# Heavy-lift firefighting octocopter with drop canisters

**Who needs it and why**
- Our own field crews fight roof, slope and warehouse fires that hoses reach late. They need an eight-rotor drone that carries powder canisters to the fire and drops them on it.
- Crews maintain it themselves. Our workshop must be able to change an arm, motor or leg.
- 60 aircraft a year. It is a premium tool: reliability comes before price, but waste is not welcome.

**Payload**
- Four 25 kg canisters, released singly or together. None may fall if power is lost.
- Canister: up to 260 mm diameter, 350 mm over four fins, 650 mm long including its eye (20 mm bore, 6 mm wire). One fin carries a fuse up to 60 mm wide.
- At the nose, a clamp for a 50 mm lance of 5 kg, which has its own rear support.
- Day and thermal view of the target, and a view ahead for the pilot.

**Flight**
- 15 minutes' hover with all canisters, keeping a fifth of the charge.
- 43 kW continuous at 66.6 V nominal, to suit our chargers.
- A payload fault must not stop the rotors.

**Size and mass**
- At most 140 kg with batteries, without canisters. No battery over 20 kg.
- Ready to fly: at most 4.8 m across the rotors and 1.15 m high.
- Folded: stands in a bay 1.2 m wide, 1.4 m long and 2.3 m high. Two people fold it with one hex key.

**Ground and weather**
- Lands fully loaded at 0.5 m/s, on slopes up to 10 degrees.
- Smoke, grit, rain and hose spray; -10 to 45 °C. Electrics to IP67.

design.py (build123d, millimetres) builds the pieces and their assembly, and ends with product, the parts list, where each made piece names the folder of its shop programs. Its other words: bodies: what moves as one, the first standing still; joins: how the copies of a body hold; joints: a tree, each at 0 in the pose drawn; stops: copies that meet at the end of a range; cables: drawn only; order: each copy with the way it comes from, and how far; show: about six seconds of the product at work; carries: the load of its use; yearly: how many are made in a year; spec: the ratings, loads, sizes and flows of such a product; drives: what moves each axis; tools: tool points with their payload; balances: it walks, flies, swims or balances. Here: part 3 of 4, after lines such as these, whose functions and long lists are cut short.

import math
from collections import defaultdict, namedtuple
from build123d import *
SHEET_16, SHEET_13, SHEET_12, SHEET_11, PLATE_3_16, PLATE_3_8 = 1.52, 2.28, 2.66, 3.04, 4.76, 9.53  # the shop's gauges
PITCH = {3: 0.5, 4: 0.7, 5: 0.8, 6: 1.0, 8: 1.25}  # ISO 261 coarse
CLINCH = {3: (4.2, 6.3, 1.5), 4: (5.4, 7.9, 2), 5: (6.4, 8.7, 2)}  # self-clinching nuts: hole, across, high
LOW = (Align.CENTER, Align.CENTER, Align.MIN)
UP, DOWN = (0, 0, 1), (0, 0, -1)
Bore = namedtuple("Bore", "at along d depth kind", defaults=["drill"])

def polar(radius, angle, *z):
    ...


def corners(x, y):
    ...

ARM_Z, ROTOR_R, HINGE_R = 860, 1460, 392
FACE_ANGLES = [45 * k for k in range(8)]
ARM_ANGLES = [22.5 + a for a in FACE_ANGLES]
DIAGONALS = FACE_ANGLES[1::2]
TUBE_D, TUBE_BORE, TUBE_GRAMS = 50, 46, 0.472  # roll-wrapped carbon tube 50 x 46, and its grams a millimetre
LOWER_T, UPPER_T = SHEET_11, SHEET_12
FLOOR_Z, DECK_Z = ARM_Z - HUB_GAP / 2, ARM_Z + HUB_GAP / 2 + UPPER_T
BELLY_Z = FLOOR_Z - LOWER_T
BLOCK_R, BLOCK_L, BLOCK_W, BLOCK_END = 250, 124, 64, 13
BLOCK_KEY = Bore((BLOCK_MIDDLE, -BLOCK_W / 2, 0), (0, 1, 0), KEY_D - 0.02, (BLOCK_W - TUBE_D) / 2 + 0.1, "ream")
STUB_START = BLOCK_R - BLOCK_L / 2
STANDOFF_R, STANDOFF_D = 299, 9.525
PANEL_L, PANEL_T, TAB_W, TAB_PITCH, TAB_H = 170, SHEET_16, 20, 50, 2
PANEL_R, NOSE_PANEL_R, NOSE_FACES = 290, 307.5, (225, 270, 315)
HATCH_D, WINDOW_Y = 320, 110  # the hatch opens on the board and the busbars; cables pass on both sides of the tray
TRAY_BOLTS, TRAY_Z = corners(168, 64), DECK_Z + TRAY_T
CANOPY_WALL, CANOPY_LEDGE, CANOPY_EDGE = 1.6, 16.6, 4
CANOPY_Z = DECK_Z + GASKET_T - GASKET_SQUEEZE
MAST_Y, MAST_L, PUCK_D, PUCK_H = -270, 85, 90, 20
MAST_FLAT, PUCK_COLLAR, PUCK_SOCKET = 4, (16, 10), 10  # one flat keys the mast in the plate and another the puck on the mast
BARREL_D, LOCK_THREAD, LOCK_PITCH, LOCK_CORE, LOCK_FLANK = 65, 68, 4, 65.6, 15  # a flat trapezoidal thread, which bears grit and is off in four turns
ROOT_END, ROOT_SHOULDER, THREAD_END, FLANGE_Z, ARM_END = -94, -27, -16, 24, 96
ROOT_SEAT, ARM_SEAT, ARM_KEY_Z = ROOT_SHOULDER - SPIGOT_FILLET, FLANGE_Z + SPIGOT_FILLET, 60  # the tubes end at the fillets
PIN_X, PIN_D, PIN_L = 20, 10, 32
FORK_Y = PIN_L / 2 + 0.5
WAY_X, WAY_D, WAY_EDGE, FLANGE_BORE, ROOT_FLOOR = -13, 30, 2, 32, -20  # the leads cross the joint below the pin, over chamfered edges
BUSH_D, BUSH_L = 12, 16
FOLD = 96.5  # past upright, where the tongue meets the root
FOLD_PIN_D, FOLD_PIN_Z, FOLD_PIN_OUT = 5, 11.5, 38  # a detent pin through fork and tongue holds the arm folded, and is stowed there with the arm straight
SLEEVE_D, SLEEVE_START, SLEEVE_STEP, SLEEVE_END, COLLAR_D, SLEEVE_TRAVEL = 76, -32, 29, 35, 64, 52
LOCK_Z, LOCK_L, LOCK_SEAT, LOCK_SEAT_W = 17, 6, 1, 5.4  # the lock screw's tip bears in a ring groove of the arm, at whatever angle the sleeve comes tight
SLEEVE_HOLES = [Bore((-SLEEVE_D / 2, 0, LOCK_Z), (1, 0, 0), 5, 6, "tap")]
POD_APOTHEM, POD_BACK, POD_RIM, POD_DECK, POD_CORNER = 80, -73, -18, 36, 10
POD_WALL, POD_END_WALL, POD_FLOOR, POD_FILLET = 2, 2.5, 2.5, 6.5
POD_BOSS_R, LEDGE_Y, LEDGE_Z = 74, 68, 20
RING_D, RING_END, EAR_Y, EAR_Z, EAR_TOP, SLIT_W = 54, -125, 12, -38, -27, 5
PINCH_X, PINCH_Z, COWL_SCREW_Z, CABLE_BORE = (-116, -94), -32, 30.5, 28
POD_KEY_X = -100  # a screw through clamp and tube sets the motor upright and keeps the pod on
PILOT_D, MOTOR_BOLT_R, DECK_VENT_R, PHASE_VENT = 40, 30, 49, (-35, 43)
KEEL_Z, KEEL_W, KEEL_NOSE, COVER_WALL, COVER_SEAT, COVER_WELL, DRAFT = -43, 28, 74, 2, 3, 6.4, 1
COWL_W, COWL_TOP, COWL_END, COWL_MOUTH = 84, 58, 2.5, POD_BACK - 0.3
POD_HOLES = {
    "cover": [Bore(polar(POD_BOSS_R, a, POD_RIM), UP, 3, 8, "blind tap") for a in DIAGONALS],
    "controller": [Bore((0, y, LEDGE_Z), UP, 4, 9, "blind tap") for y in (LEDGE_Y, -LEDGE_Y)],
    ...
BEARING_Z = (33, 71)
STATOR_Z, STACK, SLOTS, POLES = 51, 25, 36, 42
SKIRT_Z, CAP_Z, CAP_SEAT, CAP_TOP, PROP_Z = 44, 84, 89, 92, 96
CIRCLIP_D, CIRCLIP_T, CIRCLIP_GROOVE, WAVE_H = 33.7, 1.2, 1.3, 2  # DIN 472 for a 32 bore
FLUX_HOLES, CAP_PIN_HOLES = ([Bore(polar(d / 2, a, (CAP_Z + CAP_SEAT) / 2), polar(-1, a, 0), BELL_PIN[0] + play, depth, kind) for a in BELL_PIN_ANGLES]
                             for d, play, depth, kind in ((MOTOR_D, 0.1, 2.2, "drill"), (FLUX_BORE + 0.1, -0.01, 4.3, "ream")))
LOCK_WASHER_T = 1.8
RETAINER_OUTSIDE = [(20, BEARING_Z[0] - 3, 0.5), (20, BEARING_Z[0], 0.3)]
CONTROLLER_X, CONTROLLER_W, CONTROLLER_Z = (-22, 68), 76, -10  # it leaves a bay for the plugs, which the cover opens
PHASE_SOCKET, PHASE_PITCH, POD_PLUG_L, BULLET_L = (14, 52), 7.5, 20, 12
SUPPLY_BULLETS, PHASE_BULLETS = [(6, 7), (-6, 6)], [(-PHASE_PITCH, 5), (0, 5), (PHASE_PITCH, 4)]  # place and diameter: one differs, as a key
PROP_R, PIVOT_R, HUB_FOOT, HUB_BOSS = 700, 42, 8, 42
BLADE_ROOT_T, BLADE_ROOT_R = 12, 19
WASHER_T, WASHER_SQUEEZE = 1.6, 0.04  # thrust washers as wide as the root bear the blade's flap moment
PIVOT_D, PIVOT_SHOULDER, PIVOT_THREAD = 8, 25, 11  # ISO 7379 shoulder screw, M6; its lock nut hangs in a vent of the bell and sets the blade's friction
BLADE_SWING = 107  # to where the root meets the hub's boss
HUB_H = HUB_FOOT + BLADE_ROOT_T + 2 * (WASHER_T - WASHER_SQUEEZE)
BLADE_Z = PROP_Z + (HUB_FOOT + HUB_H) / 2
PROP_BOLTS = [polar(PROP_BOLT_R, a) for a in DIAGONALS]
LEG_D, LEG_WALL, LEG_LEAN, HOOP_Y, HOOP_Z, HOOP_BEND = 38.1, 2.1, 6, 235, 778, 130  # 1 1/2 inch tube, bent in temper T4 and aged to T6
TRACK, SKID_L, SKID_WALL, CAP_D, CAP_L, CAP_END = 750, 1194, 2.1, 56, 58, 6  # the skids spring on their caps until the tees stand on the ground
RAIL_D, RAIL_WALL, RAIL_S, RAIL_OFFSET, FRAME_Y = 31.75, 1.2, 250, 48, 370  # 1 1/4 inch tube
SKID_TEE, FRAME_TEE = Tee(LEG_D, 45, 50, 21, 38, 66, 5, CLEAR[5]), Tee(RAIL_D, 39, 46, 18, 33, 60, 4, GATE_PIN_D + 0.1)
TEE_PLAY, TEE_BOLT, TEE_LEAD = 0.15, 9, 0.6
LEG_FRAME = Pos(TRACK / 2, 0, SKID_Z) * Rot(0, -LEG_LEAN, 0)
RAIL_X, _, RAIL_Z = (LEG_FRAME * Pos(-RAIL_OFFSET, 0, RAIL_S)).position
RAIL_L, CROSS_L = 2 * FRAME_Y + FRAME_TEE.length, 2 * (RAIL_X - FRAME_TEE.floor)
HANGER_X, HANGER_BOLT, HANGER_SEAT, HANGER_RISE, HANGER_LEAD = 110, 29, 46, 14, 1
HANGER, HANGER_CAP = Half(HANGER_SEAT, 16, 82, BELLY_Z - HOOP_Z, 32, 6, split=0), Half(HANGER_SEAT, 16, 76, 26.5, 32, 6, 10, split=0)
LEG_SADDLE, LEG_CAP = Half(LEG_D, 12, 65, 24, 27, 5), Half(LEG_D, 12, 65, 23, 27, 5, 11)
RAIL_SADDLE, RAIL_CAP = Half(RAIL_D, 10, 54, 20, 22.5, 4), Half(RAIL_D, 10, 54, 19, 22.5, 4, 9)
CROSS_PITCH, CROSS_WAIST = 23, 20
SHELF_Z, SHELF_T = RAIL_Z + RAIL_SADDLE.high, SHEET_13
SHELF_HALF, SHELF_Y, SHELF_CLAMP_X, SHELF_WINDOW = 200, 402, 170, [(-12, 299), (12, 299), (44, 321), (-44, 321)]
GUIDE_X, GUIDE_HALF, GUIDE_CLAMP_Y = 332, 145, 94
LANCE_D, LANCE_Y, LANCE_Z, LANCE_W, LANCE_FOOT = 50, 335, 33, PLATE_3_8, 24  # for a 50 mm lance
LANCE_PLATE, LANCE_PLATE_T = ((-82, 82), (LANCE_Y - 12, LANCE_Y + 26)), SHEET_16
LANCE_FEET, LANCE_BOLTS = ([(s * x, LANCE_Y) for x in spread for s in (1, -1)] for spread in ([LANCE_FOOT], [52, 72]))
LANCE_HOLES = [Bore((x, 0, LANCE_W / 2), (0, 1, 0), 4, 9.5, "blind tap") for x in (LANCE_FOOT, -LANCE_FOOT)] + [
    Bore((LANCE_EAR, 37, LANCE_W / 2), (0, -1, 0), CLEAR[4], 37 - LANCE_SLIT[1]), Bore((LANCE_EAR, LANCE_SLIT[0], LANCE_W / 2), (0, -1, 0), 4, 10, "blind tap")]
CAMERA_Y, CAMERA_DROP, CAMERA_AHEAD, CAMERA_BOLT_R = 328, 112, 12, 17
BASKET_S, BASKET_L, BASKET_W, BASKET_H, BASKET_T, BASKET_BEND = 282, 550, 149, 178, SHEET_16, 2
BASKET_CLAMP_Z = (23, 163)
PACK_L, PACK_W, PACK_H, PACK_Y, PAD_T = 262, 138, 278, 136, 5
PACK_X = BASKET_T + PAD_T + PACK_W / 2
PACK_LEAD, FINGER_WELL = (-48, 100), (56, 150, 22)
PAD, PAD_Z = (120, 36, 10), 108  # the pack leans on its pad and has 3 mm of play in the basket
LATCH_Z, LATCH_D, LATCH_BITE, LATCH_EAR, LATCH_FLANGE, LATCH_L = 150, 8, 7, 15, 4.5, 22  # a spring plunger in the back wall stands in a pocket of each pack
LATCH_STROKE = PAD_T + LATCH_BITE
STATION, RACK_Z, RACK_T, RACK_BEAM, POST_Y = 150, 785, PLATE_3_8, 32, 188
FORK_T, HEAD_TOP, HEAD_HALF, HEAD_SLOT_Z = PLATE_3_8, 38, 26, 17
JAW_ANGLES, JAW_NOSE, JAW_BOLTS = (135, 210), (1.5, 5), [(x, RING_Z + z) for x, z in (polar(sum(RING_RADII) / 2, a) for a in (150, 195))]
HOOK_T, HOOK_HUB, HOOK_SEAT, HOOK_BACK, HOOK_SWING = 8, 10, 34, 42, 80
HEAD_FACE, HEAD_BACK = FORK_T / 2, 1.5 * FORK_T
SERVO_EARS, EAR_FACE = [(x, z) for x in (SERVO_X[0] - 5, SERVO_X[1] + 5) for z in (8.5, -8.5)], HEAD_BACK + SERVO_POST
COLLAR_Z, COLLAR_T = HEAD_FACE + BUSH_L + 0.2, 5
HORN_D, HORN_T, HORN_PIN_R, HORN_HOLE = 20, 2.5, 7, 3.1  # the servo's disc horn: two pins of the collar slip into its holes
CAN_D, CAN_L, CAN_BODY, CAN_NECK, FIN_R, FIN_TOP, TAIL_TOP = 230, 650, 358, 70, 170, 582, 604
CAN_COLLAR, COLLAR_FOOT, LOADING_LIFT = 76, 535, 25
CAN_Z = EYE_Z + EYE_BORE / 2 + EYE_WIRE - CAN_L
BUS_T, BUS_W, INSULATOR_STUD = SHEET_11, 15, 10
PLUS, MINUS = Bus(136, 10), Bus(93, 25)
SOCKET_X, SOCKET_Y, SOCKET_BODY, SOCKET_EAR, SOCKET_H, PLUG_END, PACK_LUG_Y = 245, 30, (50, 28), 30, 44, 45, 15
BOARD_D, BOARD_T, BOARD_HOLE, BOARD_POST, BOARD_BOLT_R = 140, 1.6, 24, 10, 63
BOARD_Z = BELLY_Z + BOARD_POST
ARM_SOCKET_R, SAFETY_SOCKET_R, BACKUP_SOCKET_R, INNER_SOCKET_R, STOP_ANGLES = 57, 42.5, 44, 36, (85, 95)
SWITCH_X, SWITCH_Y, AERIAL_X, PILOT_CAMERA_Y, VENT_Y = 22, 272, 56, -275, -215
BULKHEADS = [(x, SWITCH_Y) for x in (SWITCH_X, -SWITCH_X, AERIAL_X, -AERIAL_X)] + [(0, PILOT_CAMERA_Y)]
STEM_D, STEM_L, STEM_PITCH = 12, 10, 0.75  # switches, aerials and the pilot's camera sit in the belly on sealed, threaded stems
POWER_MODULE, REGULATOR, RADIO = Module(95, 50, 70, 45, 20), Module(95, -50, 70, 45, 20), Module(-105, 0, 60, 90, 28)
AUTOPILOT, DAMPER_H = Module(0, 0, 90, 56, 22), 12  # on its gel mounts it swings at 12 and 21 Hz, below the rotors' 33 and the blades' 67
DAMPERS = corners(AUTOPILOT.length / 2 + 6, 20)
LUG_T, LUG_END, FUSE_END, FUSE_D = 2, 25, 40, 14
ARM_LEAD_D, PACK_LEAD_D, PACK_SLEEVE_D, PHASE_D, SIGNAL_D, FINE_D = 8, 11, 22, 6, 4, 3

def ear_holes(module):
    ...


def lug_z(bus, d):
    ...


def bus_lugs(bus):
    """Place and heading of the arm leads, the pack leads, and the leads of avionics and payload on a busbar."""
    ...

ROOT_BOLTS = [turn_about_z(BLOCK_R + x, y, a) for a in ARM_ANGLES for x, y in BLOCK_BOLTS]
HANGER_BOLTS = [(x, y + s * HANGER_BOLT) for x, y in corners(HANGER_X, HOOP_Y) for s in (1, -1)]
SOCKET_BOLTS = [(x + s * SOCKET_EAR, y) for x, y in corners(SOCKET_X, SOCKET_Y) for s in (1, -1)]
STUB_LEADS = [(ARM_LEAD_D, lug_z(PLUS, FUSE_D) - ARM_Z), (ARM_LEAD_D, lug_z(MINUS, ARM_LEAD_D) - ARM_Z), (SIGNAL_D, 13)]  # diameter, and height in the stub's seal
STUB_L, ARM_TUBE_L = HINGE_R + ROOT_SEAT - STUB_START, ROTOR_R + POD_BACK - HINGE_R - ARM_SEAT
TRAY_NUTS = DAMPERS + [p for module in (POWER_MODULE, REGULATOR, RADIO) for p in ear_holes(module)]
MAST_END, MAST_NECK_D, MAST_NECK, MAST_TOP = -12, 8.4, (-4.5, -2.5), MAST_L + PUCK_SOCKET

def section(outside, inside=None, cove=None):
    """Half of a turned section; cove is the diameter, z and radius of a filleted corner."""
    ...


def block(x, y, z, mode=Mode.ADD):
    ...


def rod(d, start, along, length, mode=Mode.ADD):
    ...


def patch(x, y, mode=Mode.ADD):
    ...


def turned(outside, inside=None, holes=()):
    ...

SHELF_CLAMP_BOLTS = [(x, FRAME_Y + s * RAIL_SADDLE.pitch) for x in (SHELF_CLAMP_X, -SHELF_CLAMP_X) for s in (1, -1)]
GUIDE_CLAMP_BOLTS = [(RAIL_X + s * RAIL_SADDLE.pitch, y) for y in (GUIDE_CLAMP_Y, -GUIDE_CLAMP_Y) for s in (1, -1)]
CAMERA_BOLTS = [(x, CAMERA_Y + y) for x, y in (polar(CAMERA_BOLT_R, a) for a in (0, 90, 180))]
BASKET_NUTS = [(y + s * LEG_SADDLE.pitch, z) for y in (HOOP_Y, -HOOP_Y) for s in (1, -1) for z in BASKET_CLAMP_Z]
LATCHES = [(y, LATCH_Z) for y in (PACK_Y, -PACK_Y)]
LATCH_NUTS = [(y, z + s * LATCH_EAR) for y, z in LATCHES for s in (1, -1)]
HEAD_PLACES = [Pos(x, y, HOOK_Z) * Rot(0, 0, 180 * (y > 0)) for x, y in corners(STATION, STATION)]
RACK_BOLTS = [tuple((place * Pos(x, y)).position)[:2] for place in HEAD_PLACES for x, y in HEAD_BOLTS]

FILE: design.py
def make_pilot_camera():
    with BuildPart() as camera:
        block((-13, 13), (-10, 13), (-24, 0))
        fillet(camera.edges().filter_by(Axis.Y), 3)
        rod(15, (0, -10, -12), (0, -1, 0), 8)
        rod(11, (0, -17, -12), (0, -1, 0), 1, Mode.SUBTRACT)
        rod(STEM_D, (0, 0, 0), UP, STEM_L)
    return camera.part


def make_switch(lever):
    """Sealed panel switch; z = 0 is the panel's inner face."""
    with BuildPart() as switch:
        Cylinder(9, 18, align=LOW)
        rod(STEM_D, (0, 0, 0), DOWN, STEM_L)
        rod(3.5 if lever else 9, (0, 0, -STEM_L), DOWN, 12 if lever else 4)
    return switch.part


def make_gimbal_base():
    with BuildPart() as base:
        rod(48, (0, 0, 0), DOWN, 8)
        rod(42, (0, 0, 0), DOWN, 50)
        rod(10, (0, 0, -50), DOWN, 8)
        for x, y in CAMERA_BOLTS:
            rod(3, (x, y - CAMERA_Y, 0), DOWN, 7, Mode.SUBTRACT)
    return base.part


def make_gimbal_yaw_arm():
    with BuildPart() as arm:
        rod(42, (0, 0, -50.1), DOWN, 16)
        block((-11, 11), (-44, 0), (-66, -56))
        block((-11, 11), (-44, -36), (-CAMERA_DROP, -56))
        rod(36, (0, -46, -CAMERA_DROP), (0, 1, 0), 14)
        rod(10, (0, -32, -CAMERA_DROP), (0, 1, 0), 5)
        rod(10.06, (0, 0, -50), DOWN, 8.1, Mode.SUBTRACT)
    return arm.part


def make_gimbal_roll_arm():
    with BuildPart() as arm:
        with BuildSketch(Plane.XY.offset(-CAMERA_DROP)) as yoke:
            patch((-40, 40), (-31.9, CAMERA_AHEAD))
            patch((-34, 34), (-25, CAMERA_AHEAD), Mode.SUBTRACT)
            fillet([v for v in yoke.vertices() if v.Y < 0], 5)
        extrude(amount=10, both=True)
        for s in (1, -1):
            rod(32, (s * 32.1, CAMERA_AHEAD, -CAMERA_DROP), (s, 0, 0), 10)
            rod(10, (s * 26, CAMERA_AHEAD, -CAMERA_DROP), (s, 0, 0), 8)
        rod(10.06, (0, -32, -CAMERA_DROP), (0, 1, 0), 5.1, Mode.SUBTRACT)
    return arm.part


def make_camera():
    with BuildPart() as camera:
        rod(66, (-32, CAMERA_AHEAD, -CAMERA_DROP), (1, 0, 0), 64)
        fillet(camera.edges().filter_by(GeomType.CIRCLE), 8)
        for x, d in ((-9, 28), (17, 16)):  # zoom and thermal lenses
            rod(d, (x, CAMERA_AHEAD, -CAMERA_DROP), (0, 1, 0), 36)
            rod(d - 4, (x, CAMERA_AHEAD + 34, -CAMERA_DROP), (0, 1, 0), 2, Mode.SUBTRACT)
        for s in (1, -1):
            rod(10.06, (s * 25.9, CAMERA_AHEAD, -CAMERA_DROP), (s, 0, 0), 8, Mode.SUBTRACT)
    return camera.part


# ---------------------------------------------------------------- standard parts
CAP_HEAD = {3: (5.5, 3, 2.5), 4: (7, 4, 3), 5: (8.5, 5, 4), 6: (10, 6, 5)}  # ISO 4762: across, high, key
BUTTON_HEAD = {3: (5.7, 1.65, 2), 4: (7.6, 2.2, 2.5), 5: (9.5, 2.75, 3), 6: (10.5, 3.3, 4)}  # ISO 7380
LOCK_NUT = {3: (5.5, 2.4, 4), 4: (7, 3.2, 5), 5: (8, 4.7, 6.2), 6: (10, 5.2, 7)}  # ISO 10511: across flats, hexagon, high


def make_screw(d, length, button=False):
    across, high, key = (BUTTON_HEAD if button else CAP_HEAD)[d]
    with BuildPart() as screw:
        revolve(section([(d, -length, d / 10), (d, 0), (across, 0), (across, high, high * (0.75 if button else 0.1))]), Axis.Z)
        with BuildSketch(Plane.XY.offset(high)):
            RegularPolygon(key / 2, 6, major_radius=False)
        extrude(amount=-high * 0.55, mode=Mode.SUBTRACT)
    return screw.part


def make_blade_bolt():
    end = -PIVOT_SHOULDER - PIVOT_THREAD
    with BuildPart() as screw:
        revolve(section([(6, end, 0.6), (6, -PIVOT_SHOULDER), (PIVOT_D - 0.03, -PIVOT_SHOULDER, 0.3), (PIVOT_D - 0.03, 0), (13, 0), (13, 5.5, 0.6)]), Axis.Z)
        with BuildSketch(Plane.XY.offset(5.5)):
            RegularPolygon(2, 6, major_radius=False)
        extrude(amount=-3.3, mode=Mode.SUBTRACT)
    return screw.part


def make_set_screw(d, length):
    with BuildPart() as screw:
        revolve(section([(d, -length, 0.12 * d), (d, 0)]), Axis.Z)
        with BuildSketch():
            RegularPolygon(d / 4, 6, major_radius=False)
        extrude(amount=-0.39 * length, mode=Mode.SUBTRACT)
    return screw.part


def make_nut(d, across, hexagon, high):
    with BuildPart() as nut:
        with BuildSketch():
            RegularPolygon(across / 2, 6, major_radius=False)
        extrude(amount=hexagon)
        Cylinder(across * 0.47, high, align=LOW)
        Cylinder(d / 2, high, align=LOW, mode=Mode.SUBTRACT)
    return nut.part


def make_ring(bore, outside, high):
    return turned([(outside, 0), (outside, high)], [(bore, 0), (bore, high)])


def make_dowel(d, length):
    return turned([(d, 0, d / 10), (d, length, d / 10)])


def make_rail_plug():
    bore = RAIL_D - 2 * RAIL_WALL
    return turned([(bore + 0.1, -12, 1), (bore + 0.1, 0), (RAIL_D, 0), (RAIL_D, 2, 1)], [(bore - 3, -12), (bore - 3, 0), (0, 0), (0, 2)])


def make_stub_bush():
    """A rubber plug that seals the stub's end round the arm's three leads."""
    return turned([(TUBE_BORE + 1.4, -8, 1.5), (TUBE_BORE + 1.4, 0), (TUBE_D, 0), (TUBE_D, 2)], [(TUBE_BORE - 6, -8), (TUBE_BORE - 6, -2), (0, -2), (0, 2)],
                  [Bore((z, 0, 2), DOWN, d, 4) for d, z in STUB_LEADS])


def make_clinch_nut(d):
    hole, across, high = CLINCH[d]
    return turned([(hole, -0.9), (hole, 0), (across, 0), (across, high)], [(d, -0.9), (d, high)])


# ---------------------------------------------------------------- where each copy goes, what it moves with, and in which order
PLACES, BODIES = defaultdict(list), defaultdict(list, frame=[])
JOINS, JOINTS, STOPS, DRIVES, ORDER, CABLES = [], [], [], [], [], []
WORLD, FLIP = Pos(), Rot(180, 0, 0)
OUT, IN, LEFT, RIGHT = (1, 0, 0), (-1, 0, 0), (0, 1, 0), (0, -1, 0)


def at(place, x=0, y=0, z=0):
    return list((place * Pos(x, y, z)).position)


def way(place, direction):
    return list((place * Pos(*direction)).position - place.position)


def facing(origin, z_dir, x_dir=None):
    return Plane(origin, x_dir=x_dir, z_dir=z_dir).location


def put(piece, place, body="frame"):
    PLACES[piece].append(place)
    BODIES[body].append(name := f"{piece}-{len(PLACES[piece])}")
    return name


def step(steps, copies, place, direction, travel, **more):
    steps.append({"put": copies, "from": way(place, direction), "travel": travel, **more})
    return copies


def fit(steps, piece, places, direction, travel, body="frame", **more):
    """Copies that all come from one side; the direction is in the first one's own axes."""
    return step(steps, [put(piece, place, body) for place in places], places[0], direction, travel, **more)


def group(steps, name, inner, place, direction, travel, **more):
    steps.append({"group": name, "steps": inner})
    step(steps, ["@" + name], place, direction, travel, **more)


def join(first, others, how):
    JOINS.extend([first, other, how] for other in others)


def joint(name, kind, on, place, origin, axis, **more):
    JOINTS.append({"name": name, "type": kind, "on": on, "moves": name, "at": at(place, *origin), "axis": way(place, axis), **more})


def cable(d, finish, *stops):
    CABLES.append({"d": d, "finish": finish, "through": [[body, at(place, *point), way(place, Vector(heading).normalized())] for body, place, point, heading in stops]})


def level(points, z, turn=WORLD):
    return [Pos(x, y, z) * turn for x, y in points]


def lay_lower_deck():
    plate = put("Lower plate", Pos(0, 0, BELLY_Z))
    ORDER.append({"put": [plate]})
    board_bolts = [polar(BOARD_BOLT_R, a) for a in DIAGONALS]
    join(plate, fit(ORDER, "Board standoff", level(board_bolts, BELLY_Z), DOWN, 20), "press")
    for piece, y in (("Belly grommet", 0), ("Vent plug", VENT_Y)):
        join(plate, fit(ORDER, piece, [Pos(0, y, BELLY_Z)], DOWN, 20), "snap")
    switches = [Pos(x, SWITCH_Y, FLOOR_Z) for x in (SWITCH_X, -SWITCH_X)]
    fit(ORDER, "Stop button", switches[:1], UP, 40)
    fit(ORDER, "Safety switch", switches[1:], UP, 40)
    fit(ORDER, "Switch nut", [place * Pos(0, 0, -LOWER_T) * FLIP for place in switches], UP, 30)
    fit(ORDER, "Aerial", level(BULKHEADS[2:4], BELLY_Z), DOWN, 30)
    fit(ORDER, "Pilot camera", level(BULKHEADS[4:], BELLY_Z), DOWN, 30)
    fit(ORDER, "Switch nut", level(BULKHEADS[2:], FLOOR_Z), UP, 30)
    fit(ORDER, "Pack socket", level(corners(SOCKET_X, SOCKET_Y), FLOOR_Z), UP, 60)
    fit(ORDER, "Cap screw M3x12", level(SOCKET_BOLTS, FLOOR_Z + 3), UP, 60)
    fit(ORDER, "Lock nut M3", level(SOCKET_BOLTS, BELLY_Z, FLIP), UP, 20)
    for bus, name, post, heavy, fine in ((PLUS, "Plus busbar", "Low insulator", "Arm fuse", "Avionics fuse"), (MINUS, "Minus busbar", "High insulator", "Arm lug", "Avionics lug")):
        posts, top = [polar(bus.radius, a) for a in DIAGONALS], FLOOR_Z + bus.lift + BUS_T
        fit(ORDER, post, level(posts, FLOOR_Z), UP, 50)
        fit(ORDER, "Lock nut M4", level(posts, BELLY_Z, FLIP), UP, 20)
        steps = [{"put": [ring := put(name, Pos(0, 0, top - BUS_T))]}]
        join(ring, fit(steps, "Clinch nut M5", level([lug[:2] for lugs in bus_lugs(bus) for lug in lugs], top - BUS_T, FLIP), UP, 20), "press")
        group(ORDER, name.lower(), steps, WORLD, UP, 50)
        fit(ORDER, "Button screw M4x8", level(posts, top), UP, 40)
        for lug, lugs in zip((heavy, "Pack lug", fine), bus_lugs(bus)):
            fit(ORDER, lug, [Pos(x, y, top) * Rot(0, 0, a) for x, y, a in lugs], UP, 40)
            fit(ORDER, "Cap screw M5x8", [Pos(x, y, top + LUG_T) for x, y, _ in lugs], UP, 40)
    fit(ORDER, "Hub board", [Pos(0, 0, BOARD_Z)], UP, 50)
    fit(ORDER, "Cap screw M3x8", level(board_bolts, BOARD_Z + BOARD_T), UP, 50)
    fit(ORDER, "Hanger", [facing((x, y, HOOP_Z), (1, 0, 0), (0, 1, 0)) for x, y in corners(HANGER_X, HOOP_Y)], (0, -1, 0), 30)
    fit(ORDER, "Rack post", level(corners(STATION, POST_Y), RACK_Z + RACK_T), DOWN, 30)
    fit(ORDER, "Button screw M6x16", level(HANGER_BOLTS + corners(STATION, POST_Y), FLOOR_Z), UP, 60)
    standoffs = [polar(STANDOFF_R, a) for a in FACE_ANGLES]
    fit(ORDER, "Standoff", level(standoffs, FLOOR_Z), UP, 30)
    fit(ORDER, "Button screw M4x12", level(standoffs, BELLY_Z, FLIP), UP, 30)


def arm_frame(k):
    return Pos(0, 0, ARM_Z) * Rot(0, 0, ARM_ANGLES[k])


def pod_frame(k):
    """Every second motor hangs under its arm, so that the discs pass each other."""
    return arm_frame(k) * Pos(ROTOR_R, 0, 0) * (WORLD if k % 2 else FLIP)


def lay_motor(k, steps):
    pod, arm, rotor, motor, bell = pod_frame(k), f"arm {k + 1}", f"rotor {k + 1}", [], []
    post = put("Stator post", pod, arm)
    motor.append({"put": [post]})
    stator, = fit(motor, "Stator", [pod], UP, 50, arm)
    join(post, [stator], "press")

    def bearing(z, side):
        return step(motor, [put("Bearing outer ring", pod * Pos(0, 0, z), arm), put("Bearing inner ring", pod * Pos(0, 0, z), rotor)], pod, side, 30)

    fixed, lower = bearing(BEARING_Z[0], DOWN)
    join(post, [fixed], "press")
    join(post, fit(motor, "Circlip", [pod * Pos(0, 0, BEARING_Z[0] - CIRCLIP_T)], DOWN, 15, arm), "snap")
    fit(motor, "Bearing spacer", [pod], UP, 60, rotor)
    fit(motor, "Wave spring", [pod * Pos(0, 0, BEARING_Z[1] - WAVE_H)], UP, 30, arm)
    floating, upper = bearing(BEARING_Z[1], UP)
    join(post, [floating], "glue")
    cap = put("Bell cap", pod, rotor)
    bell.append({"put": [cap]})
    shaft, = fit(bell, "Motor shaft", [pod], UP, 80, rotor)
    ring, = fit(bell, "Flux ring", [pod], DOWN, 60, rotor)
    magnets, = fit(bell, "Magnet ring", [pod], DOWN, 60, rotor)
    join(cap, [shaft, ring], "press")
    join(ring, [magnets], "glue")
    join(cap, [pin for hole in FLUX_HOLES for pin in fit(bell, "Bell pin", [pod * facing(hole.at, hole.along)], DOWN, 15, rotor)], "press")
    join(shaft, [lower, upper], "press")
    group(motor, f"bell {k + 1}", bell, pod, UP, 70)
    fit(motor, "Shaft retainer", [pod], DOWN, 20, rotor)
    seat = pod * Pos(0, 0, RETAINER_OUTSIDE[0][1]) * FLIP
    fit(motor, "Lock washer", [seat], UP, 20, rotor)
    fit(motor, "Cap screw M6x16", [seat * Pos(0, 0, LOCK_WASHER_T)], UP, 30, rotor)
    group(steps, f"motor {k + 1}", motor, pod, UP, 60)
    joint(rotor, "hinge", arm, pod, (0, 0, STATOR_Z), UP)
    # 45 rpm/V gives 0.212 N m/A. A rotor lifts 275 N at 2000 rpm and 16 N m, and 495 N at 2700 rpm and 29 N m.
    DRIVES.append({"joint": rotor, "by": [stator, magnets], "rated": 20, "peak": 30, "speed": 2700 * 6})


LOCK_OFF, SLEEVE_OFF = 2 * 360, 360 * SLEEVE_TRAVEL / LOCK_PITCH


def unlocked(n):
    """Before an arm folds, its blades are laid along it, the lock screw is eased and the sleeve is run off; then the fold pin is drawn."""
    return {f"blade {n}a": 90, f"blade {n}b": -90, f"lock {n}": LOCK_OFF, f"sleeve {n}": SLEEVE_OFF}


def lay_arm(k):
    n, frame, pod = k + 1, arm_frame(k), pod_frame(k)
    hinge = frame * facing((HINGE_R, 0, 0), OUT, UP)
    arm, steps, drive = f"arm {n}", [], []
    root = put("Root socket", hinge)
    steps.append({"put": [root]})
    stub, = fit(steps, "Stub tube", [hinge * Pos(0, 0, ROOT_SEAT - STUB_L / 2)], DOWN, 80)
    root_block, = fit(steps, "Root block", [frame * Pos(BLOCK_R, 0, 0)], IN, BLOCK_L + 20)
    join(root_block, fit(steps, "Root key", [frame * Pos(BLOCK_R, 0, 0) * facing(BLOCK_KEY.at, BLOCK_KEY.along)], DOWN, 20), "press")
    join(stub, fit(steps, "Stub bush", [frame * facing((STUB_START, 0, 0), IN, UP)], UP, 20), "press")
    socket, tongue = put("Arm socket", hinge, arm), []
    tongue.append({"put": [socket]})
    bush, = fit(tongue, "Bush", [hinge * facing((PIN_X, -BUSH_L / 2, 0), LEFT)], UP, 50, arm)
    group(steps, f"tongue {n}", tongue, hinge, UP, 40)
    pin, = fit(steps, "Hinge pin", [hinge * facing((PIN_X, -PIN_L / 2, 0), LEFT)], UP, 60)
    fold_pin, = fit(steps, "Fold pin", [hinge * facing((PIN_X, FORK_Y, FOLD_PIN_Z), LEFT, (-1, 0, -1))], UP, 60, f"fold pin {n}")
    steps.append({"put": [put("Lock sleeve", hinge, f"sleeve {n}")], "path": [way(hinge, (0, 0, z)) for z in (THREAD_END - SLEEVE_START, 150)], "lead": LOCK_PITCH, "at": at(hinge)})
    fit(steps, "Lock screw", [hinge * facing((LOCK_SEAT - BARREL_D / 2 - LOCK_L, 0, LOCK_Z), IN)], UP, 20, f"lock {n}")
    boom, = fit(steps, "Arm tube", [hinge * Pos(0, 0, ARM_SEAT + ARM_TUBE_L / 2)], UP, 100, arm)
    key, = fit(steps, "Arm key", [hinge * facing((0, TUBE_D / 2, ARM_KEY_Z), RIGHT)], DOWN, 20, arm)
    join(stub, [root, root_block], "glue")
    join(root, [pin], "press")
    join(socket, [boom], "glue")
    join(socket, [bush, key], "press")
    joint(arm, "hinge", "frame", hinge, (PIN_X, 0, 0), LEFT, range=[0, FOLD], after={**unlocked(n), f"fold pin {n}": FOLD_PIN_OUT}, holds_by=[fold_pin, socket])
    joint(f"fold pin {n}", "slide", "frame", hinge, (PIN_X, FORK_Y, FOLD_PIN_Z), LEFT, range=[0, FOLD_PIN_OUT], after=unlocked(n), comes_out=True)
    # The sleeve leaves its thread after four turns and is slid the rest of its way
    joint(f"sleeve {n}", "screw", arm, hinge, (0, 0, 0), UP, pitch=LOCK_PITCH, range=[0, SLEEVE_OFF], after={f"lock {n}": LOCK_OFF}, comes_out=True)
    joint(f"lock {n}", "screw", f"sleeve {n}", hinge, SLEEVE_HOLES[0].at, IN, pitch=PITCH[5], range=[0, 3240], comes_out=True)
    STOPS.extend({"joint": arm, "at": end, "between": [socket, root]} for end in (0, FOLD))

    housing = put("Pod housing", pod, arm)
    drive.append({"put": [housing]})
    join(housing, fit(drive, "Phase grommet", [pod * Pos(*PHASE_VENT, POD_DECK) * FLIP], DOWN, 20, arm), "snap")
    lay_motor(k, drive)
    fit(drive, "Cap screw M5x12", [pod * Pos(*h.at[:2], POD_DECK - POD_FLOOR) * FLIP for h in POD_HOLES["motor"]], UP, 70, arm)
    controller, = fit(drive, "Speed controller", [pod], DOWN, 60, arm)
    fit(drive, "Button screw M4x10", [pod * Pos(*h.at[:2], LEDGE_Z - 3) * FLIP for h in POD_HOLES["controller"]], UP, 60, arm)
    cowl = put("Pod cowl", pod, arm)
    step(steps, [cowl], pod, OUT, 80)
    group(steps, f"pod {n}", drive, pod, OUT, 80)
    fit(steps, "Button screw M5x16", [pod * Pos(POD_KEY_X, 0, POD_DECK)], UP, 40, arm, aside={cowl: way(pod, (-60, 0, 0))})
    fit(steps, "Cap screw M5x25", [pod * facing((x, EAR_Y, PINCH_Z), LEFT) for x in PINCH_X], UP, 60, arm, aside={cowl: way(pod, (-60, 0, 0))})
    join(housing, [boom], "clamp")
    fit(steps, "Button screw M4x10", [pod * facing((RING_END - COWL_END, 0, COWL_SCREW_Z), IN)], UP, 20, arm)
    # The phase leads' contacts pass the grommet one by one and are then clicked into their plug
    for piece, place in (("Phase plug", PHASE_SOCKET), ("Supply plug", (CONTROLLER_X[0], 0))):
        steps.append({"put": [plug := put(piece, pod * Pos(*place), arm)], "path": [way(pod, (-BULLET_L - 2, 0, 0)), way(pod, (0, 0, -60))]})
        join(controller, [plug], "press")
    fit(steps, "Pod cover", [pod], DOWN, 40, arm)
    fit(steps, "Cap screw M3x10", [pod * Pos(*h.at[:2], POD_RIM - COVER_SEAT) * FLIP for h in POD_HOLES["cover"]], UP, 40, arm)
    group(ORDER, arm + " whole", steps, WORLD, UP, 250)


def lay_propeller(k):
    pod, rotor, steps = pod_frame(k), f"rotor {k + 1}", []
    hub = put("Propeller hub", pod * Pos(0, 0, PROP_Z), rotor)
    steps.append({"put": [hub]})
    pivots = [pod * Rot(0, 0, a) * Pos(PIVOT_R, 0, BLADE_Z) for a in (90, 270)]
    fit(steps, "Blade washer", [p * Pos(0, 0, -BLADE_ROOT_T / 2 - WASHER_T) for p in pivots], UP, 30, rotor)
    blades = step(steps, [put("Upper blade" if k % 2 else "Lower blade", p, f"blade {k + 1}{side}") for p, side in zip(pivots, "ab")], pod, UP, 40)
    washers = fit(steps, "Blade washer", [p * Pos(0, 0, BLADE_ROOT_T / 2) for p in pivots], UP, 30, rotor)
    fit(steps, "Propeller plate", [pod * Pos(0, 0, PROP_Z + HUB_H)], UP, 30, rotor)
    top = PROP_Z + HUB_H + PLATE_3_16
    fit(steps, "Blade bolt", [p * Pos(0, 0, top - BLADE_Z) for p in pivots], UP, 45, rotor)
    fit(steps, "Lock nut M6", [p * Pos(0, 0, PROP_Z - BLADE_Z) * FLIP for p in pivots], UP, 20, rotor)
    group(ORDER, f"propeller {k + 1}", steps, pod, UP, 40)
    fit(ORDER, "Button screw M5x40", [pod * Pos(x, y, top) for x, y in PROP_BOLTS], UP, 50, rotor)
    for pivot, side, name, washer in zip(pivots, "ab", blades, washers):
        joint(f"blade {k + 1}{side}", "hinge", rotor, pivot, (0, 0, 0), UP, range=[-BLADE_SWING, BLADE_SWING], holds_by=[washer, name])


def lay_hub():
    for k in range(8):
        lay_arm(k)
    fit(ORDER, "Button screw M6x12", level(ROOT_BOLTS, BELLY_Z, FLIP), UP, 60)
    for piece, radius, faces in (("Side panel", PANEL_R, FACE_ANGLES), ("Nose panel", NOSE_PANEL_R, NOSE_FACES)):
        panels = fit(ORDER, piece, [Rot(0, 0, a) * facing((radius - PANEL_T / 2, 0, ARM_Z), OUT, LEFT) for a in faces], LEFT, 80)
        if faces == FACE_ANGLES:
            join("Lower plate-1", panels, "glue")
    under = DECK_Z - UPPER_T
    steps = [{"put": [plate := put("Upper plate", Pos(0, 0, under))]}]
    join(plate, fit(steps, "Clinch nut M4", level(TRAY_BOLTS, under, FLIP), UP, 20), "press")
    fit(steps, "Mast", [Pos(0, MAST_Y, DECK_Z)], UP, 30)
    fit(steps, "Mast washer", [Pos(0, MAST_Y, under) * FLIP], UP, 30)
    fit(steps, "Mast nut", [Pos(0, MAST_Y, under - 2) * FLIP], UP, 30)
    join("Mast-1", fit(steps, "Mast plug", [Pos(0, MAST_Y, DECK_Z + MAST_TOP)], UP, 20), "press")
    group(ORDER, "deck", steps, WORLD, UP, 40)
    fit(ORDER, "Button screw M6x12", level(ROOT_BOLTS, DECK_Z), UP, 90)
    fit(ORDER, "Canopy spacer", level([polar(STANDOFF_R, a) for a in FACE_ANGLES], DECK_Z), UP, 30)


def fork_plate(place, y):
    return place * Pos(0, y, 0) * Rot(90, 0, 0)


def lay_hook(n):
    place, name = HEAD_PLACES[n - 1], f"hook {n}"
    cheek = fork_plate(place, -HEAD_FACE)
    fit(ORDER, "Hook", [place], RIGHT, 20, name, turn={"at": at(place), "axis": way(place, RIGHT), "angle": HOOK_SWING})
    join(f"Hook shaft-{n}", fit(ORDER, "Hook pin", [place * facing((-HOOK_HUB, 0, 0), OUT)], DOWN, 70, name), "press")
    fit(ORDER, "Release jaw", [fork_plate(place, HEAD_FACE)], UP, 30)
    fit(ORDER, "Release cheek", [cheek], UP, 20)
    fit(ORDER, "Cap screw M4x25", [cheek * Pos(x, z, FORK_T) for x, z in JAW_BOLTS], UP, 40)


def lay_rack():
    steps = [{"put": [put("Rack", Pos(0, 0, RACK_Z))]}]
    for n, place in enumerate(HEAD_PLACES, 1):
        name, along_y = f"hook {n}", place * Rot(-90, 0, 0)
        head = put("Release head", fork_plate(place, HEAD_BACK))
        inner = [{"put": [head]}]
        join(head, fit(inner, "Bush", [along_y * Pos(0, 0, HEAD_FACE)], DOWN, 30), "press")
        shaft, = fit(inner, "Hook shaft", [along_y], UP, 50, name)
        join(shaft, fit(inner, "Drive pin", [along_y * Pos(x, 0, COLLAR_Z) for x in (HORN_PIN_R, -HORN_PIN_R)], UP, 30, name), "press")
        fit(inner, "Servo spacer", [place * facing((x, HEAD_BACK, z), LEFT) for x, z in SERVO_EARS], UP, 30)
        servo, horn = step(inner, [put("Servo", place), put("Servo horn", place, name)], place, LEFT, 30)
        fit(inner, "Button screw M4x8", [place * facing((x, EAR_FACE + 2.5, z), LEFT) for x, z in SERVO_EARS], UP, 45)
        group(steps, f"release {n}", inner, WORLD, DOWN, 30)
        joint(name, "hinge", "frame", place, (0, 0, 0), RIGHT, range=[0, HOOK_SWING])
        # Drawing the chromed tongue out of a loaded eye takes 3 N m, and 7 when it is dry and sooty.
        DRIVES.append({"joint": name, "by": [servo, horn], "rated": 5, "peak": 10, "speed": 300, "brake": True})
    fit(steps, "Cap screw M4x20", level(RACK_BOLTS, RACK_Z + RACK_T), UP, 30)
    group(ORDER, "release rack", steps, WORLD, DOWN, 80)
    fit(ORDER, "Button screw M6x25", level(corners(STATION, POST_Y), RACK_Z, FLIP), UP, 80)


def clamp_screws(piece, places, half):
    """The two screws of each cap, with their heads on its ears."""
    return fit(ORDER, piece, [p * facing((x, half.ear, 0), (0, 1, 0)) for p in places for x in (half.pitch, -half.pitch)], UP, 45)


def tee_bolts(steps, tee, places, z):
    screw, nut = ("Cap screw M5x55", "Lock nut M5") if tee.screw == 5 else ("Cap screw M4x45", "Lock nut M4")
    fit(steps, screw, [p * facing((tee.width / 2, 0, z), (1, 0, 0)) for p in places], UP, 60)
    fit(steps, nut, [p * facing((-tee.width / 2, 0, z), (-1, 0, 0)) for p in places], UP, 20)


def lay_guide(steps, plate, host, turn, bolts, spots, along):
    """A guide plate on two ring clamps."""
    saddles = [turn * facing((x, y, RAIL_Z), along, (-along[1], along[0], 0)) for x, y in spots]
    fit(steps, "Rail saddle", saddles, LEFT, 30)
    fit(steps, plate, [turn * Pos(0, 0, SHELF_Z)], UP, 30)
    join(host, fit(steps, "Rail cap", [s * Rot(0, 0, 180) for s in saddles], LEFT, 30), "clamp")
    fit(steps, "Cap screw M4x10", [turn * p for p in level(bolts, SHELF_Z + SHELF_T)], UP, 50)
    fit(steps, "Cap screw M4x20", [turn * p for p in level(bolts, RAIL_Z - RAIL_CAP.ear, FLIP)], UP, 25)


def lay_gear():
    hoops, dampers = [], []
    for n, s in enumerate((1, -1), 1):
        hoops.append(hoop := put("Leg hoop", Pos(0, s * HOOP_Y, 0)))
        # The dampers are slid up the bare legs, primed, and bonded to the hoop in a jig with rubber adhesive.
        pair = [put("Hoop damper", facing((s * x, s * HOOP_Y, HOOP_Z), OUT, LEFT)) for x in (HANGER_X, -HANGER_X)]
        join(hoop, pair, "glue")
        group(ORDER, f"hoop {n}", [{"put": [hoop]}, *[{"put": [damper], "along": hoop} for damper in pair]], WORLD, DOWN, 100)
        dampers += pair
    caps = [facing((x, y, HOOP_Z), (1, 0, 0), (0, -1, 0)) for x, y in corners(HANGER_X, HOOP_Y)]
    for cap, damper in zip(fit(ORDER, "Hanger cap", caps, (0, 1, 0), 40), dampers):
        join(cap, [damper], "clamp")
    clamp_screws("Cap screw M6x20", caps, HANGER_CAP)
    for side in (0, 1):
        leg, own_hoops = Rot(0, 0, 180 * side) * LEG_FRAME, hoops[::1 - 2 * side]
        blocks = [leg * Pos(0, y, RAIL_S) for y in (HOOP_Y, -HOOP_Y)]
        fit(ORDER, "Cross block", blocks, (-1, 0, 0), 40)
        caps = [b * Pos(0, 0, z) * Rot(0, 0, -90) for b in blocks for z in (CROSS_PITCH, -CROSS_PITCH)]
        for k, cap in enumerate(fit(ORDER, "Leg cap", caps, (0, 1, 0), 40)):
            join(cap, [own_hoops[k // 2]], "clamp")
        clamp_screws("Cap screw M5x20", caps, LEG_CAP)
        rail, = step(ORDER, [put("Rail", Rot(0, 0, 180 * side) * facing((RAIL_X, 0, RAIL_Z), (0, 1, 0), UP))], leg, (-1, 0, 0), 60)
        caps = [b * facing((-RAIL_OFFSET, 0, 0), (0, 1, 0), DOWN) for b in blocks]
        join(rail, fit(ORDER, "Rail cap", caps, (0, 1, 0), 40), "clamp")
        clamp_screws("Cap screw M4x16", caps, RAIL_CAP)
        turn = Rot(0, 0, 180 * side)
        for s in (1, -1):
            join(rail, fit(ORDER, "Rail plug", [turn * facing((RAIL_X, s * RAIL_L / 2, RAIL_Z), (0, s, 0))], UP, 30), "press")
        lay_guide(ORDER, "Side guide", rail, turn, GUIDE_CLAMP_BOLTS, [(RAIL_X, y) for y in (GUIDE_CLAMP_Y, -GUIDE_CLAMP_Y)], RIGHT)

        skid = put("Skid", leg * facing((0, 0, 0), (0, 1, 0), (1, 0, 0)))
        steps, tees = [{"put": [skid]}], [leg * Pos(0, y, 0) for y in (HOOP_Y, -HOOP_Y)]
        for tee, s in zip(tees, (1, -1)):
            fit(steps, "Skid tee", [tee], (0, s, 0), 400)
            join(skid, fit(steps, "Skid cap", [leg * facing((0, s * SKID_L / 2, 0), (0, s, 0))], UP, 70), "press")
        tee_bolts(steps, SKID_TEE, tees, 0)
        group(ORDER, f"skid {side + 1}", steps, leg, DOWN, 60)
        tee_bolts(ORDER, SKID_TEE, tees, SKID_TEE.floor + TEE_BOLT)


def lay_gimbal(steps):
    mount = Pos(0, CAMERA_Y, SHELF_Z)
    parts = [put(piece, mount, body) for piece, body in (("Gimbal base", "frame"), ("Gimbal yaw arm", "camera yaw"), ("Gimbal roll arm", "camera roll"), ("Camera", "camera pitch"))]
    step(steps, parts, mount, DOWN, 60)
    fit(steps, "Cap screw M3x8", level(CAMERA_BOLTS, SHELF_Z + SHELF_T), UP, 20)
    axes = (("camera yaw", "frame", (0, 0, -54), UP, [-90, 90]), ("camera roll", "camera yaw", (0, -30, -CAMERA_DROP), (0, 1, 0), [-30, 30]), ("camera pitch", "camera roll", (0, CAMERA_AHEAD, -CAMERA_DROP), (1, 0, 0), [-90, 25]))
    for k, (name, on, origin, axis, reach) in enumerate(axes):
        joint(name, "hinge", on, mount, origin, axis, range=reach)
        DRIVES.append({"joint": name, "by": parts[k:k + 2], "rated": 0.3, "peak": 0.5, "speed": 90})

def lay_lance_ring(steps):
    nose, top = Rot(0, 0, 180), SHELF_Z + SHELF_T + LANCE_PLATE_T
    ring = facing((0, LANCE_W / 2 - LANCE_Y, top), RIGHT, OUT)
    fit(steps, "Lance plate", [nose * Pos(0, 0, top - LANCE_PLATE_T)], UP, 30)
    fit(steps, "Cap screw M4x12", [nose * p for p in level(LANCE_BOLTS, top)], UP, 30)
    fit(steps, "Lock nut M4", [nose * p for p in level(LANCE_BOLTS, SHELF_Z, FLIP)], UP, 20)
    fit(steps, "Lance ring", [ring], LEFT, 30)
    fit(steps, "Button screw M4x12", [nose * p for p in level(LANCE_FEET, SHELF_Z, FLIP)], UP, 50)
    fit(steps, "Cap screw M4x20", [ring * facing(LANCE_HOLES[2].at, LEFT)], UP, 30)


def lay_frame_ends():
    """Each end of the guide frame is a gate: it goes on with its shelf once the canisters hang."""
    for end, lay_fitting in enumerate((lay_gimbal, lay_lance_ring)):
        turn = Rot(0, 0, 180 * end)
        steps = [{"put": [cross_tube := put("Cross tube", turn * facing((0, FRAME_Y, RAIL_Z), OUT, UP))]}]
        places = [turn * facing((s * RAIL_X, FRAME_Y, RAIL_Z), (-s, 0, 0), UP) for s in (1, -1)]
        for place in places:
            fit(steps, "Frame tee", [place], DOWN, 60)
        tee_bolts(steps, FRAME_TEE, places, FRAME_TEE.floor + TEE_BOLT)
        lay_guide(steps, "Shelf", cross_tube, turn, SHELF_CLAMP_BOLTS, [(x, FRAME_Y) for x in (SHELF_CLAMP_X, -SHELF_CLAMP_X)], OUT)
        lay_fitting(steps)
        group(ORDER, f"frame end {end + 1}", steps, turn, LEFT, 300)
        for head in (turn * Pos(s * RAIL_X, FRAME_Y, RAIL_Z + FRAME_TEE.width / 2) * Rot(0, 0, -90) for s in (1, -1)):
            pin, = fit(ORDER, "Gate pin", [head], UP, 60)
            join(pin, fit(ORDER, "Gate clip", [head], IN, 20), "snap")


def basket_frame(side):
    return Rot(0, 0, 180 * side) * LEG_FRAME * Pos(LEG_SADDLE.high, 0, BASKET_S)


def lay_baskets():
    for side in (0, 1):
        basket = basket_frame(side)
        back = put("Basket back", basket)
        welded = [{"put": [back]}]
        divider, = step(welded, [put("Basket divider", basket * facing((0, BASKET_T / 2, 0), (0, -1, 0), (1, 0, 0)))], basket, (1, 0, 0), 160)
        front, = fit(welded, "Basket front", [basket], (1, 0, 0), 160)
        join(back, [front, divider], "weld")  # TIG, stitched
        join(front, [divider], "weld")
        join(back, fit(welded, "Clinch nut M5", [basket * facing((BASKET_T, y, z), (1, 0, 0)) for y, z in BASKET_NUTS], UP, 20), "press")
        join(back, fit(welded, "Clinch nut M4", [basket * facing((BASKET_T, y, z), OUT) for y, z in LATCH_NUTS], UP, 20), "press")
        join(back, fit(welded, "Pack pad", [basket * facing((BASKET_T, y, PAD_Z), OUT, LEFT) for y in (PACK_Y, -PACK_Y)], UP, 30), "glue")
        for n, (y, z) in enumerate(LATCHES, 1 + 2 * side):
            place = basket * facing((0, y, z), IN, UP)
            plunger = step(welded, [put("Latch body", place), put("Latch pin", place, f"latch {n}")], place, UP, 30)
            joint(f"latch {n}", "slide", "frame", place, (0, 0, 0), UP, range=[0, LATCH_STROKE], holds_by=plunger)
        fit(welded, "Button screw M4x8", [basket * facing((-LATCH_FLANGE, y, z), IN) for y, z in LATCH_NUTS], UP, 40)
        saddles = [basket * Pos(-LEG_SADDLE.high, y, z) * Rot(0, 0, -90) for y in (HOOP_Y, -HOOP_Y) for z in BASKET_CLAMP_Z]
        fit(ORDER, "Leg saddle", saddles, (0, 1, 0), 40)
        group(ORDER, f"basket {side + 1}", welded, basket, (1, 0, 0), 60)
        caps = [s * Rot(0, 0, 180) for s in saddles]
        for k, cap in enumerate(fit(ORDER, "Leg cap", caps, (0, 1, 0), 40)):
            join(cap, [f"Leg hoop-{(k // 2 + side) % 2 + 1}"], "clamp")
        screws = [put("Cap screw M5x40", cap * facing((x, LEG_CAP.ear, 0), (0, 1, 0))) for cap in caps for x in (LEG_CAP.pitch, -LEG_CAP.pitch)]
        ORDER.append({"put": screws, "path": [way(basket, (-60, 0, 0)), way(basket, (0, 800, 0))]})


def lay_avionics():
    steps = [{"put": [tray := put("Tray", Pos(0, 0, DECK_Z))]}]
    join(tray, fit(steps, "Clinch nut M3", level(TRAY_NUTS, DECK_Z, FLIP), UP, 20), "press")
    fit(steps, "Damper", level(DAMPERS, TRAY_Z), UP, 30)
    fit(steps, "Flight controller", [Pos(0, 0, TRAY_Z + DAMPER_H)], UP, 30)
    fit(steps, "Cap screw M3x6", level(DAMPERS, TRAY_Z + DAMPER_H + 2), UP, 35)
    for piece, module in (("Power module", POWER_MODULE), ("Regulator", REGULATOR), ("Radio", RADIO)):
        fit(steps, piece, [Pos(module.x, module.y, TRAY_Z)], UP, 40)
        fit(steps, "Cap screw M3x6", level(ear_holes(module), TRAY_Z + 3), UP, 40)
    group(ORDER, "avionics", steps, WORLD, UP, 40)
    fit(ORDER, "Button screw M4x8", level(TRAY_BOLTS, TRAY_Z), UP, 40)
    join("Upper plate-1", fit(ORDER, "Canopy gasket", [Pos(0, 0, DECK_Z)], UP, 50), "glue")
    steps, seat = [{"put": [canopy := put("Canopy", Pos(0, 0, CANOPY_Z))]}], CANOPY_Z + CANOPY_LEDGE + CANOPY_WALL
    join(canopy, fit(steps, "Mast grommet", [Pos(0, MAST_Y, seat) * FLIP], DOWN, 90), "snap")
    group(ORDER, "canopy", steps, WORLD, UP, 110)
    screws = [polar(STANDOFF_R, a) for a in FACE_ANGLES]
    fit(ORDER, "Sealing washer", level(screws, seat), UP, 100)
    fit(ORDER, "Button screw M4x8", level(screws, seat + 0.8), UP, 100)
    puck = Pos(0, MAST_Y, DECK_Z + MAST_L)
    fit(ORDER, "Antenna", [puck], UP, 40)
    fit(ORDER, "Puck screw", [puck * facing((PUCK_COLLAR[0] / 2, 0, -PUCK_COLLAR[1] / 2), OUT)], UP, 20)


FUSE_ANGLES = (45, 135, 45, 315)  # the tail clips on its canister at any quarter turn, and the fuse passes the guides on each of the four diagonals


def lay_stores():
    for n, (side, y) in enumerate([(side, y) for side in (0, 1) for y, _ in LATCHES], 1):
        place = basket_frame(side) * Pos(PACK_X, y, BASKET_T)
        pack, handle = put("Pack", place), put("Pack handle", place)
        ORDER.append({"put": [pack, handle], "path": [way(place, (0, 0, BASKET_H - 1)), way(place, (250, 0, 0))], "aside": {f"Latch pin-{n}": way(place, (-LATCH_STROKE, 0, 0))}})
        join(pack, [f"Basket back-{side + 1}"], "rests")  # in a basket of two thirds its height, held down by its latch
        join(pack, [handle], "glue")  # the pack comes with its handle fixed on
    for k, (x, y) in enumerate(corners(SOCKET_X, SOCKET_Y), 1):
        ORDER.append({"put": [plug := put("Pack plug", Pos(x, y, FLOOR_Z))], "path": [[0, 0, -25], [2 * x, 0, 0]]})
        join(plug, [f"Pack socket-{k}"], "snap")
    for n, ((x, y), turn) in enumerate(zip(corners(STATION, STATION), FUSE_ANGLES), 1):
        name, foot = f"canister {n}", Pos(x, y, CAN_Z)
        parts = [put(piece, foot * Rot(0, 0, turn), name) for piece in ("Canister", "Canister tail", "Canister fuse")] + [put("Canister eye", foot, name)]
        # It is slid in upright through the open end of the frame and lifted into the head
        ORDER.append({"put": parts, "path": [[0, 0, -LOADING_LIFT], [0, 3 * y, 0]]})
        lay_hook(n)
        # A canister hangs in its head and guides, and falls when it is let go
        joint(name, "slide", "frame", foot, (0, 0, CAN_L), DOWN, range=[0, 700], after={f"hook {n}": HOOK_SWING}, comes_out=True, holds_by=[f"Hook-{n}", parts[-1]])


RED_LEAD, BLACK_LEAD, GREY_LEAD = "#b3201a rubber", "black rubber", "#b4b4b4 rubber"
PLUG_Z, HARNESS_Z = BOARD_Z + BOARD_T + 6, ARM_Z + 22


def run(d, finish, *stops, place=WORLD):
    """A cable that stays on the frame; each stop is a point and a heading."""
    cable(d, finish, *[("frame", place, point, heading) for point, heading in stops])


def wire_arm(k):
    frame, pod, arm = arm_frame(k), pod_frame(k), f"arm {k + 1}"

    def out_to_pod(seal, y, z, wave, plug):
        """The lead passes the stub's seal and the hinge, and lies in a wave in the arm's tube, which pays out 60 as the arm folds."""
        return [("frame", frame, point, OUT) for point in ((STUB_START - 4, 0, seal), (STUB_START + 10, 0, seal), (STUB_START + 90, y, z), (HINGE_R + ROOT_FLOOR, y, z))] + [
            (arm, frame, (HINGE_R + ARM_SEAT, y, z), OUT), *[(arm, frame, (HINGE_R + 160 + 70 * n, y, wave - 13 * (-1) ** n), OUT) for n in range(11)],
            *[(arm, frame, (ROTOR_R + x, *plug), OUT) for x in (POD_KEY_X - 20, CONTROLLER_X[0] - POD_PLUG_L)]]

    (_, plus), (_, minus), (_, signal) = STUB_LEADS
    for finish, start, seal, s in ((RED_LEAD, PLUS.radius + FUSE_END, plus, 1), (BLACK_LEAD, MINUS.radius + LUG_END, minus, -1)):
        cable(ARM_LEAD_D, finish, ("frame", frame, (start, 0, seal), OUT), *out_to_pod(seal, s * 4.3, -9.5, -4, (s * SUPPLY_BULLETS[0][0], 0)))
    cable(SIGNAL_D, BLACK_LEAD, ("frame", frame, (ARM_SOCKET_R, 0, PLUG_Z - ARM_Z), UP), ("frame", frame, (ARM_SOCKET_R + 26, 0, signal), OUT), *out_to_pod(signal, 0, -2.5, 4, (0, 4.5)))
    for (aside, _), angle in zip(PHASE_BULLETS, (330, 210, 90)):
        x, y = (a + b for a, b in zip(PHASE_VENT, polar(3.6, angle)))
        cable(PHASE_D, BLACK_LEAD, (arm, pod, (PHASE_SOCKET[0] - POD_PLUG_L, PHASE_SOCKET[1] + aside, 0), IN), *[(arm, pod, (x, y, z), UP) for z in (POD_DECK - 8, STATOR_Z - 3)])


def wire_power():
    for side in (0, 1):
        turn = Rot(0, 0, 180 * side)
        for s in (1, -1):
            outlet = (PACK_X + PACK_LEAD[0], s * (PACK_Y - PACK_LEAD[1]), BASKET_T + PACK_H + 4)
            cable(PACK_SLEEVE_D, GREY_LEAD, ("frame", basket_frame(side), outlet, UP), ("frame", turn, (SOCKET_X, s * SOCKET_Y, BELLY_Z - PLUG_END), UP))
            for bus, finish in ((PLUS, RED_LEAD), (MINUS, BLACK_LEAD)):
                ends = ((bus_lugs(bus)[1][0][0] + LUG_END, PACK_LUG_Y), (SOCKET_X - SOCKET_BODY[0] / 2, SOCKET_Y - 4))
                run(PACK_LEAD_D, finish, *[((x, s * y, lug_z(bus, PACK_LEAD_D)), OUT) for x, y in ends], place=turn)
    deck = TRAY_Z + 13
    for module, side, socket, d in ((POWER_MODULE, 1, INNER_SOCKET_R, FINE_D), (REGULATOR, -1, ARM_SOCKET_R, SIGNAL_D)):
        face = abs(module.y) + module.width / 2

        def on_side(*stops):
            return [((x, side * y, z), (u, side * v, w)) for (x, y, z), (u, v, w) in stops]

        for bus, finish, s in ((PLUS, RED_LEAD, 1), (MINUS, BLACK_LEAD, -1)):
            end, z = bus.radius + (FUSE_END if s > 0 else LUG_END), lug_z(bus, ARM_LEAD_D if s > 0 else SIGNAL_D)
            rise = [((0, end + 18, z + 18), UP), ((3, end, HARNESS_Z), RIGHT), ((20, WINDOW_Y + 24, DECK_Z), (0.5, -0.5, 0.7))] if s > 0 else [((0, end + 15, z + 15), UP), ((14, WINDOW_Y + 16, DECK_Z), (0.6, -0.4, 0.7))]
            run(FINE_D, finish, *on_side(((0, end, z), LEFT), *rise, ((70, WINDOW_Y + 5 + 4 * s, deck), OUT), ((module.x + 15 + 4 * s, face, deck), RIGHT)))
            lane = WINDOW_Y - 17 - 2.5 * s
            run(d, finish, *on_side(((module.x - 15 + 2.5 * s, face, deck), LEFT), ((60, lane, deck + 2), IN), ((42 - 2.5 * s, lane, DECK_Z), (-0.1, -0.3, -1)), ((44 - 2.5 * s, 60, HARNESS_Z - 4), RIGHT),
                                    ((socket, -2.5 * s, PLUG_Z + 16), DOWN), ((socket, -2.5 * s, PLUG_Z + 4), DOWN)))
        run(FINE_D, BLACK_LEAD, *on_side(((module.x - module.length / 2, abs(module.y) + 14, deck), IN), ((25, AUTOPILOT.width / 2, TRAY_Z + DAMPER_H + 10), RIGHT)))
